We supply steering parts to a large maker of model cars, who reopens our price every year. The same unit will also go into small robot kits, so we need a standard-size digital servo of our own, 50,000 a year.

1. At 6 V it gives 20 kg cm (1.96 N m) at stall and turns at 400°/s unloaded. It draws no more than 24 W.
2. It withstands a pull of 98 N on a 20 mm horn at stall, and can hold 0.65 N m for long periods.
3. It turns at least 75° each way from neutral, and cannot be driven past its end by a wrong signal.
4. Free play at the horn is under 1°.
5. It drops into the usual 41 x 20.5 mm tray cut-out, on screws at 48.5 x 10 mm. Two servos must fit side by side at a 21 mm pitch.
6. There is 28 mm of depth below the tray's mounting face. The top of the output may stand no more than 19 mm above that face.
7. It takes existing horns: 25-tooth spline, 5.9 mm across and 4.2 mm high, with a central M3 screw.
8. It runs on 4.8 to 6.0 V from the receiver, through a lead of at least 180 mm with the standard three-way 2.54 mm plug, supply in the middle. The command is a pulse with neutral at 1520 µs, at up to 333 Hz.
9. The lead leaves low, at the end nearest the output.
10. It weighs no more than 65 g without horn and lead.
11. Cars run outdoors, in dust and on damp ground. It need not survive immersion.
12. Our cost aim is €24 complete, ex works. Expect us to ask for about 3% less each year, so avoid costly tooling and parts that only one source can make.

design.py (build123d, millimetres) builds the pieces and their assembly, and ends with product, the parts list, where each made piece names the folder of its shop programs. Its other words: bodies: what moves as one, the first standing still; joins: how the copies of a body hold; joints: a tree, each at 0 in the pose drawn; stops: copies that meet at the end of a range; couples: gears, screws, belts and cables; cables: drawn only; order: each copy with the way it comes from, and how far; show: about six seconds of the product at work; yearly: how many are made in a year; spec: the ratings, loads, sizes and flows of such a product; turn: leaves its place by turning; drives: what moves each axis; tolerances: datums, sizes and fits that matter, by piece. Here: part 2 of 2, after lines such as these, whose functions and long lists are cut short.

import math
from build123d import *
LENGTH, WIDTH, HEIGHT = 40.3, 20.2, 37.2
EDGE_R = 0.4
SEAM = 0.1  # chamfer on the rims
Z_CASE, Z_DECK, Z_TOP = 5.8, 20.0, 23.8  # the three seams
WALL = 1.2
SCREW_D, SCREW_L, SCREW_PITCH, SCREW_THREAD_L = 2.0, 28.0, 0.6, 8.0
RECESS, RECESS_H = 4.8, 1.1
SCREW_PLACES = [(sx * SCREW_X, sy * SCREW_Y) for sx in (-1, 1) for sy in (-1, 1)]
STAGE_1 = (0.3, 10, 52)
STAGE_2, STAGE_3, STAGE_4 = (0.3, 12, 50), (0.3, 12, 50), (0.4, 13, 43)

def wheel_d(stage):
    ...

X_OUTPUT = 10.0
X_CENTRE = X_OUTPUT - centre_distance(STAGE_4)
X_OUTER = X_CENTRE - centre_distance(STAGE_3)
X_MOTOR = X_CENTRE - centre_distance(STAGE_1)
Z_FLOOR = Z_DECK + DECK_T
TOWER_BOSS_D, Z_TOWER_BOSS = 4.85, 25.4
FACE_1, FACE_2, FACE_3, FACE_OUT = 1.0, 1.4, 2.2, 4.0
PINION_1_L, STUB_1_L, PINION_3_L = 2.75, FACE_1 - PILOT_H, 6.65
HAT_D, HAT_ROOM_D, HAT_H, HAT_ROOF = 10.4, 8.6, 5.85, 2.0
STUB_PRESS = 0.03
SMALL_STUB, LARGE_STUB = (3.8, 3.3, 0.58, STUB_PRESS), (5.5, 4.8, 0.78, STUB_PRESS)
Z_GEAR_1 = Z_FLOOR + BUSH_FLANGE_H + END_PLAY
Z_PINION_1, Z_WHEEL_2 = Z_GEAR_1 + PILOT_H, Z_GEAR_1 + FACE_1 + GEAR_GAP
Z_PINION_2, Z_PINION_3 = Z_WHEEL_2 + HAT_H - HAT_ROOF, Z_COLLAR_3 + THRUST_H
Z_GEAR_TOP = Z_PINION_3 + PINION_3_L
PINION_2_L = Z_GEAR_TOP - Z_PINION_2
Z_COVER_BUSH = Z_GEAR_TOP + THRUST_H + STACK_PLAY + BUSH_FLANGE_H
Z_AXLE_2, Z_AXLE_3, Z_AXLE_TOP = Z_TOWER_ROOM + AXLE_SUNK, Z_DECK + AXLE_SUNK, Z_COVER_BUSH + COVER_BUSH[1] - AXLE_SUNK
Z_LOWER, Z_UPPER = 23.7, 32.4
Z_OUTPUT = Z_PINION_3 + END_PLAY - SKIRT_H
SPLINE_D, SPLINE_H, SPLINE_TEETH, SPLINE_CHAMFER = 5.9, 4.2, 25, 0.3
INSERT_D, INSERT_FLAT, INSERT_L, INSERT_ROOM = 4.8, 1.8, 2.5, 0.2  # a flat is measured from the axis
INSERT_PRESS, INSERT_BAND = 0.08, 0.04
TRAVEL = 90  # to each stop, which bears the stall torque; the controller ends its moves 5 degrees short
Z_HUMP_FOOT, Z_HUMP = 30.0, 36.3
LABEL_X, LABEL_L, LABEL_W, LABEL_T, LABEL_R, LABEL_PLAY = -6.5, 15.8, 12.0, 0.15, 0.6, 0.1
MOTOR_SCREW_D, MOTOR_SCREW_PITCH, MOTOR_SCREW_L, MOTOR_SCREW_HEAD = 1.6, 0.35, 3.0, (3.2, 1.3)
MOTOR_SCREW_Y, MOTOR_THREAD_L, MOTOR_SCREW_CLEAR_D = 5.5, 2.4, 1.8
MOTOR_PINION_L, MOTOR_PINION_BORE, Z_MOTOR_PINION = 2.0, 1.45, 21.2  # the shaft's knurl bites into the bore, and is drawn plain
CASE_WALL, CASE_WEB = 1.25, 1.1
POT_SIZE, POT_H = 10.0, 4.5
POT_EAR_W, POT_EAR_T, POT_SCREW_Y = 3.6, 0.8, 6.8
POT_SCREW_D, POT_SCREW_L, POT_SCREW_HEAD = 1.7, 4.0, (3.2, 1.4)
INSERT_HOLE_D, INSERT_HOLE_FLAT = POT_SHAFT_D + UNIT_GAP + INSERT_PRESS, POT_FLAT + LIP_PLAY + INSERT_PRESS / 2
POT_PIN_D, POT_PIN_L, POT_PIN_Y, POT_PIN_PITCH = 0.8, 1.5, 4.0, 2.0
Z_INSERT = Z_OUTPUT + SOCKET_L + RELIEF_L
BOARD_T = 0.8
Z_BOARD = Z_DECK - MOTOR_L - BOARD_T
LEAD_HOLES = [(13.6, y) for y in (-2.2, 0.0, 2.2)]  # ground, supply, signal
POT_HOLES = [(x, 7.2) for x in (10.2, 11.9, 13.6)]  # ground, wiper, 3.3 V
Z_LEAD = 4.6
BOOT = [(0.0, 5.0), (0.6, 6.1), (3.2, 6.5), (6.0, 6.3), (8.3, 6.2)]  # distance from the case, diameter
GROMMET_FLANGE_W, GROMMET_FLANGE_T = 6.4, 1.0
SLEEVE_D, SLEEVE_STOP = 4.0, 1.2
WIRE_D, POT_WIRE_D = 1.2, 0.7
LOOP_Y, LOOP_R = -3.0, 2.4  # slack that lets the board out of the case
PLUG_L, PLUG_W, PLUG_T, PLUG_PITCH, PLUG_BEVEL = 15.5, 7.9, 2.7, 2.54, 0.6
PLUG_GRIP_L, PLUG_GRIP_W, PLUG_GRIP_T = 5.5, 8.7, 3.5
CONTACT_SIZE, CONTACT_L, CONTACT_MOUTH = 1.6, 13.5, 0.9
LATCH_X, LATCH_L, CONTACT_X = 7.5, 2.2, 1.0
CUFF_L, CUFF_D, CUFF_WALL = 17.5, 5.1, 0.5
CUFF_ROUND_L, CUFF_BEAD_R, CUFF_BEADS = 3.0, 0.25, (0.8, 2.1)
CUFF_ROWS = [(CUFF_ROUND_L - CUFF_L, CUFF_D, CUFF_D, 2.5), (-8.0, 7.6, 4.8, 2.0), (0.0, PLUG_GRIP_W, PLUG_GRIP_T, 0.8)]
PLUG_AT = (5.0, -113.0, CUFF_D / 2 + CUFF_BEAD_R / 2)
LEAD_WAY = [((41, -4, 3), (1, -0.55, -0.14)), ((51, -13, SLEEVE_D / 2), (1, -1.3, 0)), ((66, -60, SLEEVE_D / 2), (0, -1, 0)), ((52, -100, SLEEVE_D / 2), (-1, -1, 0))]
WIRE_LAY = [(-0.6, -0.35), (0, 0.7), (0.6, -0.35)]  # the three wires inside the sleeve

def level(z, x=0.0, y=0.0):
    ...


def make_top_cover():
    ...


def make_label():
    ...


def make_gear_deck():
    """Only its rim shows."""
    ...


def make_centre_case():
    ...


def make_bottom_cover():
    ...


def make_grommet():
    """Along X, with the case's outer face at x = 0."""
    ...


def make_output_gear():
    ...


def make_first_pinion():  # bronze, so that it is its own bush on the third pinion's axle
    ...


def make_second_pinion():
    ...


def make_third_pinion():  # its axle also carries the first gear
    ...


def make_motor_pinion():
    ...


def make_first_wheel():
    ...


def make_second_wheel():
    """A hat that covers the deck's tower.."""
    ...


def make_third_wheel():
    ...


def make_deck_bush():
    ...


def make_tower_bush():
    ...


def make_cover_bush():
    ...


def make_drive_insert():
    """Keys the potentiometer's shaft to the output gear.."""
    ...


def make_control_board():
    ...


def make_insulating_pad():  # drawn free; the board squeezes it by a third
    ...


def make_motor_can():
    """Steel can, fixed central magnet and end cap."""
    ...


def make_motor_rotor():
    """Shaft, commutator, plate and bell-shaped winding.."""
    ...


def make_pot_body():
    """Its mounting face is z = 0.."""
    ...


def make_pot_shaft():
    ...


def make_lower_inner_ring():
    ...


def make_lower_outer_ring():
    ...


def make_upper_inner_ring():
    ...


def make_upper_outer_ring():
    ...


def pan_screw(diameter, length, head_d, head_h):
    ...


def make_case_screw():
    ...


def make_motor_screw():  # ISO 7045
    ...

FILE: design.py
def make_pot_screw():
    return pan_screw(POT_SCREW_D, POT_SCREW_L, *POT_SCREW_HEAD)


def make_plug_housing():
    """Along X, its back at x = 0."""
    with BuildPart() as plug:
        with BuildSketch(Plane.YZ) as nose:
            Rectangle(PLUG_W, PLUG_T)
            chamfer(nose.vertices().group_by(Axis.Y)[-1], PLUG_BEVEL)
        extrude(amount=PLUG_L)
        with BuildSketch(Plane.YZ):
            RectangleRounded(PLUG_GRIP_W, PLUG_GRIP_T, EDGE_R)
        extrude(amount=PLUG_GRIP_L)
        for size, depth in ((CONTACT_SIZE, CONTACT_X + CONTACT_L), (CONTACT_MOUTH, PLUG_L)):
            with BuildSketch(Plane.YZ):
                with GridLocations(PLUG_PITCH, 0, 3, 1):
                    Rectangle(size, size)
            extrude(amount=depth, mode=Mode.SUBTRACT)
        # Windows of the contacts' latches
        with BuildSketch(level(0, LATCH_X)):
            with GridLocations(0, PLUG_PITCH, 1, 3):
                Rectangle(LATCH_L, CONTACT_SIZE)
        extrude(amount=PLUG_T, mode=Mode.SUBTRACT)
    return plug.part


def make_plug_contact():
    with BuildPart() as contact:
        with BuildSketch(Plane.YZ):
            Rectangle(CONTACT_SIZE, CONTACT_SIZE)
            Rectangle(WIRE_D, WIRE_D, mode=Mode.SUBTRACT)
        extrude(amount=CONTACT_L)
    return contact.part


def make_cuff():
    """Heat-shrink tube, round on the sleeve and flat at the plug's back, which is x = 0."""
    with BuildPart() as cuff:
        for wall, mode in ((0, Mode.ADD), (CUFF_WALL, Mode.SUBTRACT)):
            sections = []
            for x, width, thickness, radius in CUFF_ROWS:
                with BuildSketch(Plane.YZ.offset(x)) as section:
                    RectangleRounded(width - 2 * wall, thickness - 2 * wall, radius - wall)
                sections.append(section.sketch)
            loft(mode=mode)
            extrude(sections[0], amount=-CUFF_ROUND_L, mode=mode)
        with Locations(*[Plane.YZ.offset(x - CUFF_L) for x in CUFF_BEADS]):
            Torus(CUFF_D / 2 - CUFF_BEAD_R / 2, CUFF_BEAD_R)
    return cuff.part


# Where the gears stand so that tooth meets gap
TURN_2 = 180 / STAGE_3[1]
TURN_1 = (180 - TURN_2 * STAGE_2[2]) / STAGE_2[1]
TURN_MOTOR = (180 - TURN_1 * STAGE_1[2]) / STAGE_1[1]
OVER = (180, 0, 0)

if __name__ == "__main__":
    case_screw, motor_screw, pot_screw = make_case_screw(), make_motor_screw(), make_pot_screw()
    cover_bush, contact = make_cover_bush(), make_plug_contact()
    plug_place = Location(PLUG_AT, (0, 0, 180))
    assembly = Compound(children=[
        Location() * make_gear_deck(),  # Gear deck-1
        Location() * make_top_cover(),  # Top cover-1
        Location() * make_centre_case(),  # Centre case-1
        Location() * make_bottom_cover(),  # Bottom cover-1
        *[Location((x, y, RECESS_H), OVER) * case_screw for x, y in SCREW_PLACES],  # Case screw
        Location((LABEL_X, 0, Z_HUMP - LABEL_T)) * make_label(),  # Label-1
        Location((X_OUTPUT, 0, Z_OUTPUT)) * make_output_gear(),  # Output gear-1
        Location((X_OUTPUT, 0, Z_INSERT)) * make_drive_insert(),  # Drive insert-1
        Location((X_OUTPUT, 0, Z_LOWER)) * make_lower_inner_ring(),  # Lower inner ring-1
        Location((X_OUTPUT, 0, Z_LOWER)) * make_lower_outer_ring(),  # Lower outer ring-1
        Location((X_OUTPUT, 0, Z_UPPER)) * make_upper_inner_ring(),  # Upper inner ring-1
        Location((X_OUTPUT, 0, Z_UPPER)) * make_upper_outer_ring(),  # Upper outer ring-1
        Location((X_CENTRE, 0, Z_AXLE_3)) * make_third_pinion(),  # Third pinion-1
        Location((X_CENTRE, 0, Z_GEAR_TOP - FACE_3)) * make_third_wheel(),  # Third wheel-1
        Location((X_OUTER, 0, Z_AXLE_2), (0, 0, TURN_2)) * make_second_pinion(),  # Second pinion-1
        Location((X_OUTER, 0, Z_WHEEL_2), (0, 0, TURN_2)) * make_second_wheel(),  # Second wheel-1
        Location((X_CENTRE, 0, Z_PINION_1), (0, 0, TURN_1)) * make_first_pinion(),  # First pinion-1
        Location((X_CENTRE, 0, Z_GEAR_1), (0, 0, TURN_1)) * make_first_wheel(),  # First wheel-1
        Location((X_CENTRE, 0, Z_FLOOR), OVER) * make_deck_bush(),  # Deck bush-1
        Location((X_OUTER, 0, Z_TOWER_BOSS), OVER) * make_tower_bush(),  # Tower bush-1
        *[Location((x, 0, Z_COVER_BUSH)) * cover_bush for x in (X_CENTRE, X_OUTER)],  # Cover bush
        Location((X_MOTOR, 0, Z_DECK)) * make_motor_can(),  # Motor can-1
        Location((X_MOTOR, 0, Z_DECK)) * make_motor_rotor(),  # Motor rotor-1
        Location((X_MOTOR, 0, Z_MOTOR_PINION), (0, 0, TURN_MOTOR)) * make_motor_pinion(),  # Motor pinion-1
        *[Location((X_MOTOR, side * MOTOR_SCREW_Y, Z_FLOOR)) * motor_screw for side in (-1, 1)],  # Motor screw
        Location((X_OUTPUT, 0, Z_DECK)) * make_pot_body(),  # Pot body-1
        Location((X_OUTPUT, 0, Z_DECK)) * make_pot_shaft(),  # Pot shaft-1
        *[Location((X_OUTPUT, side * POT_SCREW_Y, Z_DECK - POT_EAR_T), OVER) * pot_screw for side in (-1, 1)],  # Pot screw
        Location((0, 0, Z_BOARD)) * make_control_board(),  # Control board-1
        Location((0, 0, WALL)) * make_insulating_pad(),  # Insulating pad-1
        Location((LENGTH / 2, 0, Z_LEAD)) * make_grommet(),  # Grommet-1
        plug_place * make_plug_housing(),  # Plug housing-1
        *[plug_place * Location((CONTACT_X, k * PLUG_PITCH, 0)) * contact for k in (-1, 0, 1)],  # Plug contact
        plug_place * make_cuff(),  # Cuff-1
    ])

UP, DOWN = [0, 0, 1], [0, 0, -1]
MOTOR = "coreless DC motor 17 x 17, 6 V, 1.3 Ohm, 21000 rpm, stall 12.3 mN m at 4.6 A, knurled shaft"
POT = "servo potentiometer 5 kOhm linear, 220 degrees, flatted shaft"
LOWER, UPPER = "ball bearing 618/6, open, 6 x 13 x 3.5", "ball bearing MR106ZZ 6 x 10 x 3"
PLUG = "servo lead's plug, three-way 2.54, with crimp sockets and heat-shrink cuff"
CASE_PLASTIC = {"material": "PA6-GF30", "finish": "#1d1d20 plastic"}
# At stall the last two stages see up to 560 MPa in the root and 1800 on the flank; at 52 HRC these steels yield from 1400 and 2400.
GEAR_STEEL = {"material": "alloy steel 42CrMo4", "finish": "steel"}
STAINLESS = {"material": "stainless steel 420", "finish": "stainless steel"}
HARD_ALLOY = {"material": "aluminium 7075-T6", "finish": "#6e6a60 anodised aluminium"}
BRASS = {"material": "brass C360", "finish": "brass"}
BRONZE = {"material": "phosphor bronze", "finish": "bronze"}
WIRE_COLOURS = ("brown plastic", "red plastic", "orange plastic")
X_SLEEVE, X_SLEEVE_END = LENGTH / 2 + SLEEVE_STOP + SEAM, PLUG_AT[0] + CUFF_L - CUFF_ROUND_L
TILT_IN, SLIDE_IN = 22, 1.5  # the first gear slides in under the tower, tilted by this angle


def hinge(name, x, z, **more):
    return {"name": name, "type": "hinge", "on": "case", "moves": name, "at": [x, 0, z], "axis": UP, **more}


def mesh(follows, drive, stage, pinion_copy, wheel_copy):
    return {"follows": follows, "drive": drive, "ratio": -stage[2] / stage[1], "between": [pinion_copy, wheel_copy]}


def sized(z, diameter, band):
    """The band of a round feature on a piece's axis."""
    return {"at": [0, 0, z], "d": diameter, "size": band}


def put(copies, way, travel):
    return {"put": copies, "from": way, "travel": travel}


def way_point(x, y, z, direction):
    return ["case", [x, y, z], direction]


def lead_wire(k, finish):
    """One conductor, from inside the sleeve through the grommet's neck to its hole in the board."""
    (x, y), (dy, dz) = LEAD_HOLES[k], WIRE_LAY[k]
    return {"d": WIRE_D, "finish": finish, "through": [
        way_point(X_SLEEVE, dy, Z_LEAD + dz, [-1, 0, 0]),
        way_point(LENGTH / 2 - CASE_WALL - GROMMET_FLANGE_T, dy, Z_LEAD + dz, [-1, 0, 0]),
        way_point(x, y, Z_BOARD + BOARD_T, [-1, (y - dy) / 2, -1])]}


def plug_wire(k, finish):
    """The same conductor, from the sleeve's far end through the cuff to its crimp socket."""
    (x, y, z), (dy, dz) = PLUG_AT, WIRE_LAY[k]
    return {"d": WIRE_D, "finish": finish, "through": [
        way_point(X_SLEEVE_END, y - dy, z + dz, [-1, 0, 0]),
        way_point(x - 2 * CONTACT_X, y - (k - 1) * PLUG_PITCH, z, [-1, 0, 0])]}


def pot_wire(k, finish):
    """From a pin of the potentiometer, round a loop of slack, to its hole in the board."""
    x, z = X_OUTPUT + (k - 1) * POT_PIN_PITCH, Z_DECK - POT_H - POT_PIN_L
    hole_x, hole_y = POT_HOLES[k]
    return {"d": POT_WIRE_D, "finish": finish, "through": [
        way_point(x, POT_PIN_Y, z, DOWN),
        way_point(x, POT_PIN_Y - LOOP_R, z - LOOP_R, [0, -1, 0]),
        way_point(x, LOOP_Y, z - LOOP_R, [0, -1, 0]),
        way_point(x, LOOP_Y - LOOP_R, z - 2 * LOOP_R, DOWN),
        way_point(x, LOOP_Y, z - 3 * LOOP_R, [0, 1, 0]),
        way_point(hole_x, POT_PIN_Y, z - 3 * LOOP_R, [0, 1, 0]),
        way_point(hole_x, hole_y, Z_BOARD + BOARD_T, DOWN)]}


product = {
    "name": "Standard-size digital servo, 20 kg cm",
    "yearly": 50000,
    "pieces": {
        "Top cover": {"folder": "top_cover", **CASE_PLASTIC},
        "Gear deck": {"folder": "gear_deck", **CASE_PLASTIC},
        "Centre case": {"folder": "centre_case", "material": "aluminium 6063-T6", "finish": "#141416 anodised aluminium"},
        "Bottom cover": {"folder": "bottom_cover", **CASE_PLASTIC},
        "Label": {"folder": "label", "material": "PET", "finish": "#9a9690 plastic"},
        "Output gear": {"folder": "output_gear", **STAINLESS},
        "Third pinion": {"folder": "third_pinion", **GEAR_STEEL},
        "Third wheel": {"folder": "third_wheel", **GEAR_STEEL},
        "Second pinion": {"folder": "second_pinion", **GEAR_STEEL},
        "Second wheel": {"folder": "second_wheel", **HARD_ALLOY},
        "First pinion": {"folder": "first_pinion", **BRONZE},
        "First wheel": {"folder": "first_wheel", **HARD_ALLOY},
        "Motor pinion": {"folder": "motor_pinion", **BRASS},
        "Deck bush": {"folder": "deck_bush", **BRONZE},
        "Tower bush": {"folder": "tower_bush", **BRONZE},
        "Cover bush": {"folder": "cover_bush", **BRONZE},
        "Drive insert": {"folder": "drive_insert", "material": "acetal (POM)", "finish": "white plastic"},
        "Control board": {"folder": "control_board", "material": "FR4", "finish": "green plastic"},
        "Insulating pad": {"folder": "insulating_pad", "material": "foam", "finish": "dark grey foam"},
        "Grommet": {"folder": "grommet", "material": "rubber NBR", "finish": "black rubber"},
        "Case screw": {"bought": "thread-forming screw for plastics 2 x 28, small pan head, cross recess", "material": "steel", "finish": "blackened steel", "grams": 0.55,
                       "threads": [{"male": True, "d": SCREW_D, "pitch": -SCREW_PITCH, "from": [0, 0, SCREW_THREAD_L - SCREW_L], "to": [0, 0, -SCREW_L]}]},
        "Motor screw": {"bought": "ISO7045 M1.6x3"},  # set with thread locker
        "Pot screw": {"bought": "TAPPING 1.7x4"},
        "Motor can": {"bought": MOTOR, "material": "steel", "finish": "nickel", "grams": 14.5,
                      "threads": [{"male": False, "d": MOTOR_SCREW_D, "pitch": MOTOR_SCREW_PITCH, "from": [0, side * MOTOR_SCREW_Y, 0],
                                   "to": [0, side * MOTOR_SCREW_Y, -MOTOR_THREAD_L]} for side in (-1, 1)]},
        "Motor rotor": {"bought": MOTOR, "material": "steel", "finish": "copper", "grams": 2.5},
        "Pot body": {"bought": POT, "material": "PBT", "finish": "black plastic", "grams": 0.9},
        "Pot shaft": {"bought": POT, "material": "acetal", "finish": "dark grey plastic", "grams": 0.3},
        "Lower inner ring": {"bought": LOWER, "material": "bearing steel", "finish": "steel", "grams": 0.55},
        "Lower outer ring": {"bought": LOWER, "material": "bearing steel", "finish": "steel", "grams": 1.35},
        "Upper inner ring": {"bought": UPPER, "material": "bearing steel", "finish": "steel", "grams": 0.2},
        "Upper outer ring": {"bought": UPPER, "material": "bearing steel", "finish": "steel", "grams": 0.5},
        "Plug housing": {"bought": PLUG, "material": "PA6", "finish": "black plastic", "grams": 0.3},
        "Plug contact": {"bought": PLUG, "material": "brass", "finish": "gold", "grams": 0.07},
        "Cuff": {"bought": PLUG, "material": "polyolefin", "finish": "black rubber", "grams": 0.2},
    },
    "bodies": {
        "case": ["Gear deck-1"],
        "output": ["Output gear-1", "Drive insert-1", "Lower outer ring-1", "Upper inner ring-1", "Pot shaft-1"],
        "third gear": ["Third pinion-1", "Third wheel-1"],
        "second gear": ["Second pinion-1", "Second wheel-1"],
        "first gear": ["First pinion-1", "First wheel-1"],
        "motor": ["Motor rotor-1", "Motor pinion-1"],
    },
    "joins": [
        ["Deck bush-1", "Gear deck-1", "press"], ["Cover bush-1", "Top cover-1", "press"], ["Cover bush-2", "Top cover-1", "press"],
        ["Tower bush-1", "Gear deck-1", "press"],
        ["Lower inner ring-1", "Gear deck-1", "press"], ["Upper outer ring-1", "Top cover-1", "press"],
        ["Drive insert-1", "Output gear-1", "press"], ["Pot shaft-1", "Drive insert-1", "press"],
        ["First pinion-1", "First wheel-1", "press"], ["Second pinion-1", "Second wheel-1", "press"], ["Third pinion-1", "Third wheel-1", "press"],
        ["Motor pinion-1", "Motor rotor-1", "press"],
        ["Control board-1", "Motor can-1", "solder"],
        ["Insulating pad-1", "Bottom cover-1", "glue"], ["Label-1", "Top cover-1", "glue"],
    ],
    "joints": [
        hinge("output", X_OUTPUT, Z_UPPER, range=[-TRAVEL, TRAVEL]),
        hinge("third gear", X_CENTRE, Z_PINION_3 + PINION_3_L / 2),
        hinge("second gear", X_OUTER, Z_PINION_2 + PINION_2_L / 2),
        hinge("first gear", X_CENTRE, Z_PINION_1 + PINION_1_L / 2),  # it runs on the third pinion's axle, with 0.02 of play
        hinge("motor", X_MOTOR, Z_DECK),
    ],
    "stops": [{"joint": "output", "at": side * TRAVEL, "between": ["Output gear-1", "Top cover-1"]} for side in (-1, 1)],
    "couples": [
        mesh("third gear", "output", STAGE_4, "Third pinion-1", "Output gear-1"),
        mesh("second gear", "third gear", STAGE_3, "Second pinion-1", "Third wheel-1"),
        mesh("first gear", "second gear", STAGE_2, "First pinion-1", "Second wheel-1"),
        mesh("motor", "first gear", STAGE_1, "Motor pinion-1", "First wheel-1"),
    ],
    # With 0.2 Ohm in lead and bridge the motor stalls at 4 A and 10.7 mN m: x 299 x 0.64 (friction 0.15) = 2.05 N m, and a third of it for good.
    # With only the gears to turn it makes 20500 rpm: / 299 = 410 degrees a second.
    "drives": [{"joint": "output", "by": ["Motor can-1", "Motor rotor-1"], "rated": 0.65, "peak": 1.96, "speed": 400, "brake": False}],
    # Supply: 4.8 to 6 V from the receiver, 4 A at stall, by the red and brown wires of the lead to J1.
    # 3.3 V, 10 mA: regulator U2, for the controller U1 and the potentiometer.
    # Motor: the bridge Q1 to Q4; its tags are soldered into the board at M1.
    # Potentiometer: three wires to RV1, its wiper to the 12-bit converter of U1.
    # Command: the orange wire of the lead, to a timer input of U1. There is no brake or stop button: the supply is taken away.
    "cables": [
        {"d": SLEEVE_D, "finish": "black plastic", "through": [
            way_point(X_SLEEVE, 0, Z_LEAD, [1, 0, 0]),
            way_point(LENGTH / 2 + BOOT[-1][0], 0, Z_LEAD, [1, 0, 0]),
            *[way_point(*place, heading) for place, heading in LEAD_WAY],
            way_point(PLUG_AT[0] + CUFF_L, *PLUG_AT[1:], [-1, 0, 0]),
            way_point(X_SLEEVE_END, *PLUG_AT[1:], [-1, 0, 0])]},
        *[lead_wire(k, finish) for k, finish in enumerate(WIRE_COLOURS)],
        *[plug_wire(k, finish) for k, finish in enumerate(WIRE_COLOURS)],
        pot_wire(0, "black plastic"), pot_wire(1, "white plastic"), pot_wire(2, "red plastic"),
    ],
    "order": [
        {"put": ["Gear deck-1"]},
        put(["Deck bush-1", "Tower bush-1"], UP, 10),
        # The first gear goes in before the motor, whose pinion then comes straight into mesh
        {"group": "first gear", "steps": [{"put": ["First wheel-1"]}, put(["First pinion-1"], UP, 5)]},
        {"put": ["@first gear"],
         "turn": {"at": [X_CENTRE - wheel_d(STAGE_1) / 2, 0, Z_GEAR_1 + FACE_1], "axis": [0, -1, 0], "angle": TILT_IN},
         "path": [[SLIDE_IN * math.cos(math.radians(TILT_IN)), 0, SLIDE_IN * math.sin(math.radians(TILT_IN))], [0, 0, 16]]},
        put(["Lower inner ring-1", "Lower outer ring-1"], UP, 8),  # pressed by its inner ring
        {"group": "motor", "steps": [{"put": ["Motor can-1", "Motor rotor-1"]}, put(["Motor pinion-1"], UP, 6)]},
        put(["@motor"], DOWN, 10),
        put(["Motor screw-1", "Motor screw-2"], UP, 18),
        {"group": "output", "steps": [{"put": ["Output gear-1"]}, put(["Drive insert-1"], DOWN, 8)]},
        put(["@output"], UP, 12),
        {"group": "second gear", "steps": [{"put": ["Second wheel-1"]}, put(["Second pinion-1"], UP, 8)]},
        put(["@second gear"], UP, 20),
        {"group": "third gear", "steps": [{"put": ["Third pinion-1"]}, put(["Third wheel-1"], UP, 8)]},
        put(["@third gear"], UP, 24),
        # Teeth and journals are greased before the cover goes on; its bearing is pressed in by the outer ring
        {"group": "top", "steps": [
            {"put": ["Top cover-1"]}, put(["Cover bush-1", "Cover bush-2"], DOWN, 14), put(["Upper inner ring-1", "Upper outer ring-1"], DOWN, 14)]},
        put(["@top"], UP, 20),
        # Turned over, with the output at neutral: the potentiometer comes with its wires on and its flat toward the lead end
        put(["Pot body-1", "Pot shaft-1"], DOWN, 30),
        put(["Pot screw-1", "Pot screw-2"], DOWN, 22),
        put(["Centre case-1"], DOWN, 22),
        # The three wires are soldered with the board held clear, then the motor's tags; neutral is set at TP1, on the board's open side
        # Board, grommet and plug come as one, on the lead that is soldered beforehand
        put(["Control board-1"], DOWN, 6),
        put(["Grommet-1"], DOWN, 8),
        put(["Plug housing-1", "Plug contact-1", "Plug contact-2", "Plug contact-3", "Cuff-1"], UP, 45),
        {"group": "bottom", "steps": [{"put": ["Bottom cover-1"]}, put(["Insulating pad-1"], UP, 8)]},
        put(["@bottom"], DOWN, 8),
        put([f"Case screw-{k}" for k in (1, 2, 3, 4)], DOWN, 32),
        put(["Label-1"], UP, 8),
    ],
    "show": [
        {"move": {"output": 60}, "seconds": 1},
        {"move": {"output": -60}, "seconds": 1.5},
        {"move": {"output": 85}, "seconds": 1.5},
        {"move": {"output": -85}, "seconds": 1.5},
        {"move": {"output": 0}, "seconds": 1},
    ],
    "tolerances": {
        "First pinion": {"features": [sized(STUB_1_L / 2, SMALL_STUB[0], "h7")]},
        "First wheel": {"features": [sized(FACE_1 / 2, SMALL_STUB[0] - STUB_PRESS, "H7")]},
        "Second wheel": {"features": [sized(HAT_H - HAT_ROOF / 2, SMALL_STUB[0] - STUB_PRESS, "H7")]},
        "Third wheel": {"features": [sized(FACE_3 / 2, LARGE_STUB[0] - STUB_PRESS, "H7")]},
        "Drive insert": {"features": [sized(INSERT_L / 2, diameter, [-INSERT_BAND, INSERT_BAND]) for diameter in (INSERT_D + INSERT_PRESS, INSERT_HOLE_D)]},
    },
    "spec": {"grams": 52.4, "volts": 6, "watts": 24, "mates": [["Output gear-1", "M3"]],
             # Stall torque, and the pull that it gives on a horn of 20 mm
             "loads": [{"joint": "output", "newton_metres": 1.96},
                       {"on": "Output gear-1", "newtons": 98, "way": [0, 1, 0], "at": [X_OUTPUT, 0, HEIGHT + SPLINE_H / 2]}]},
}
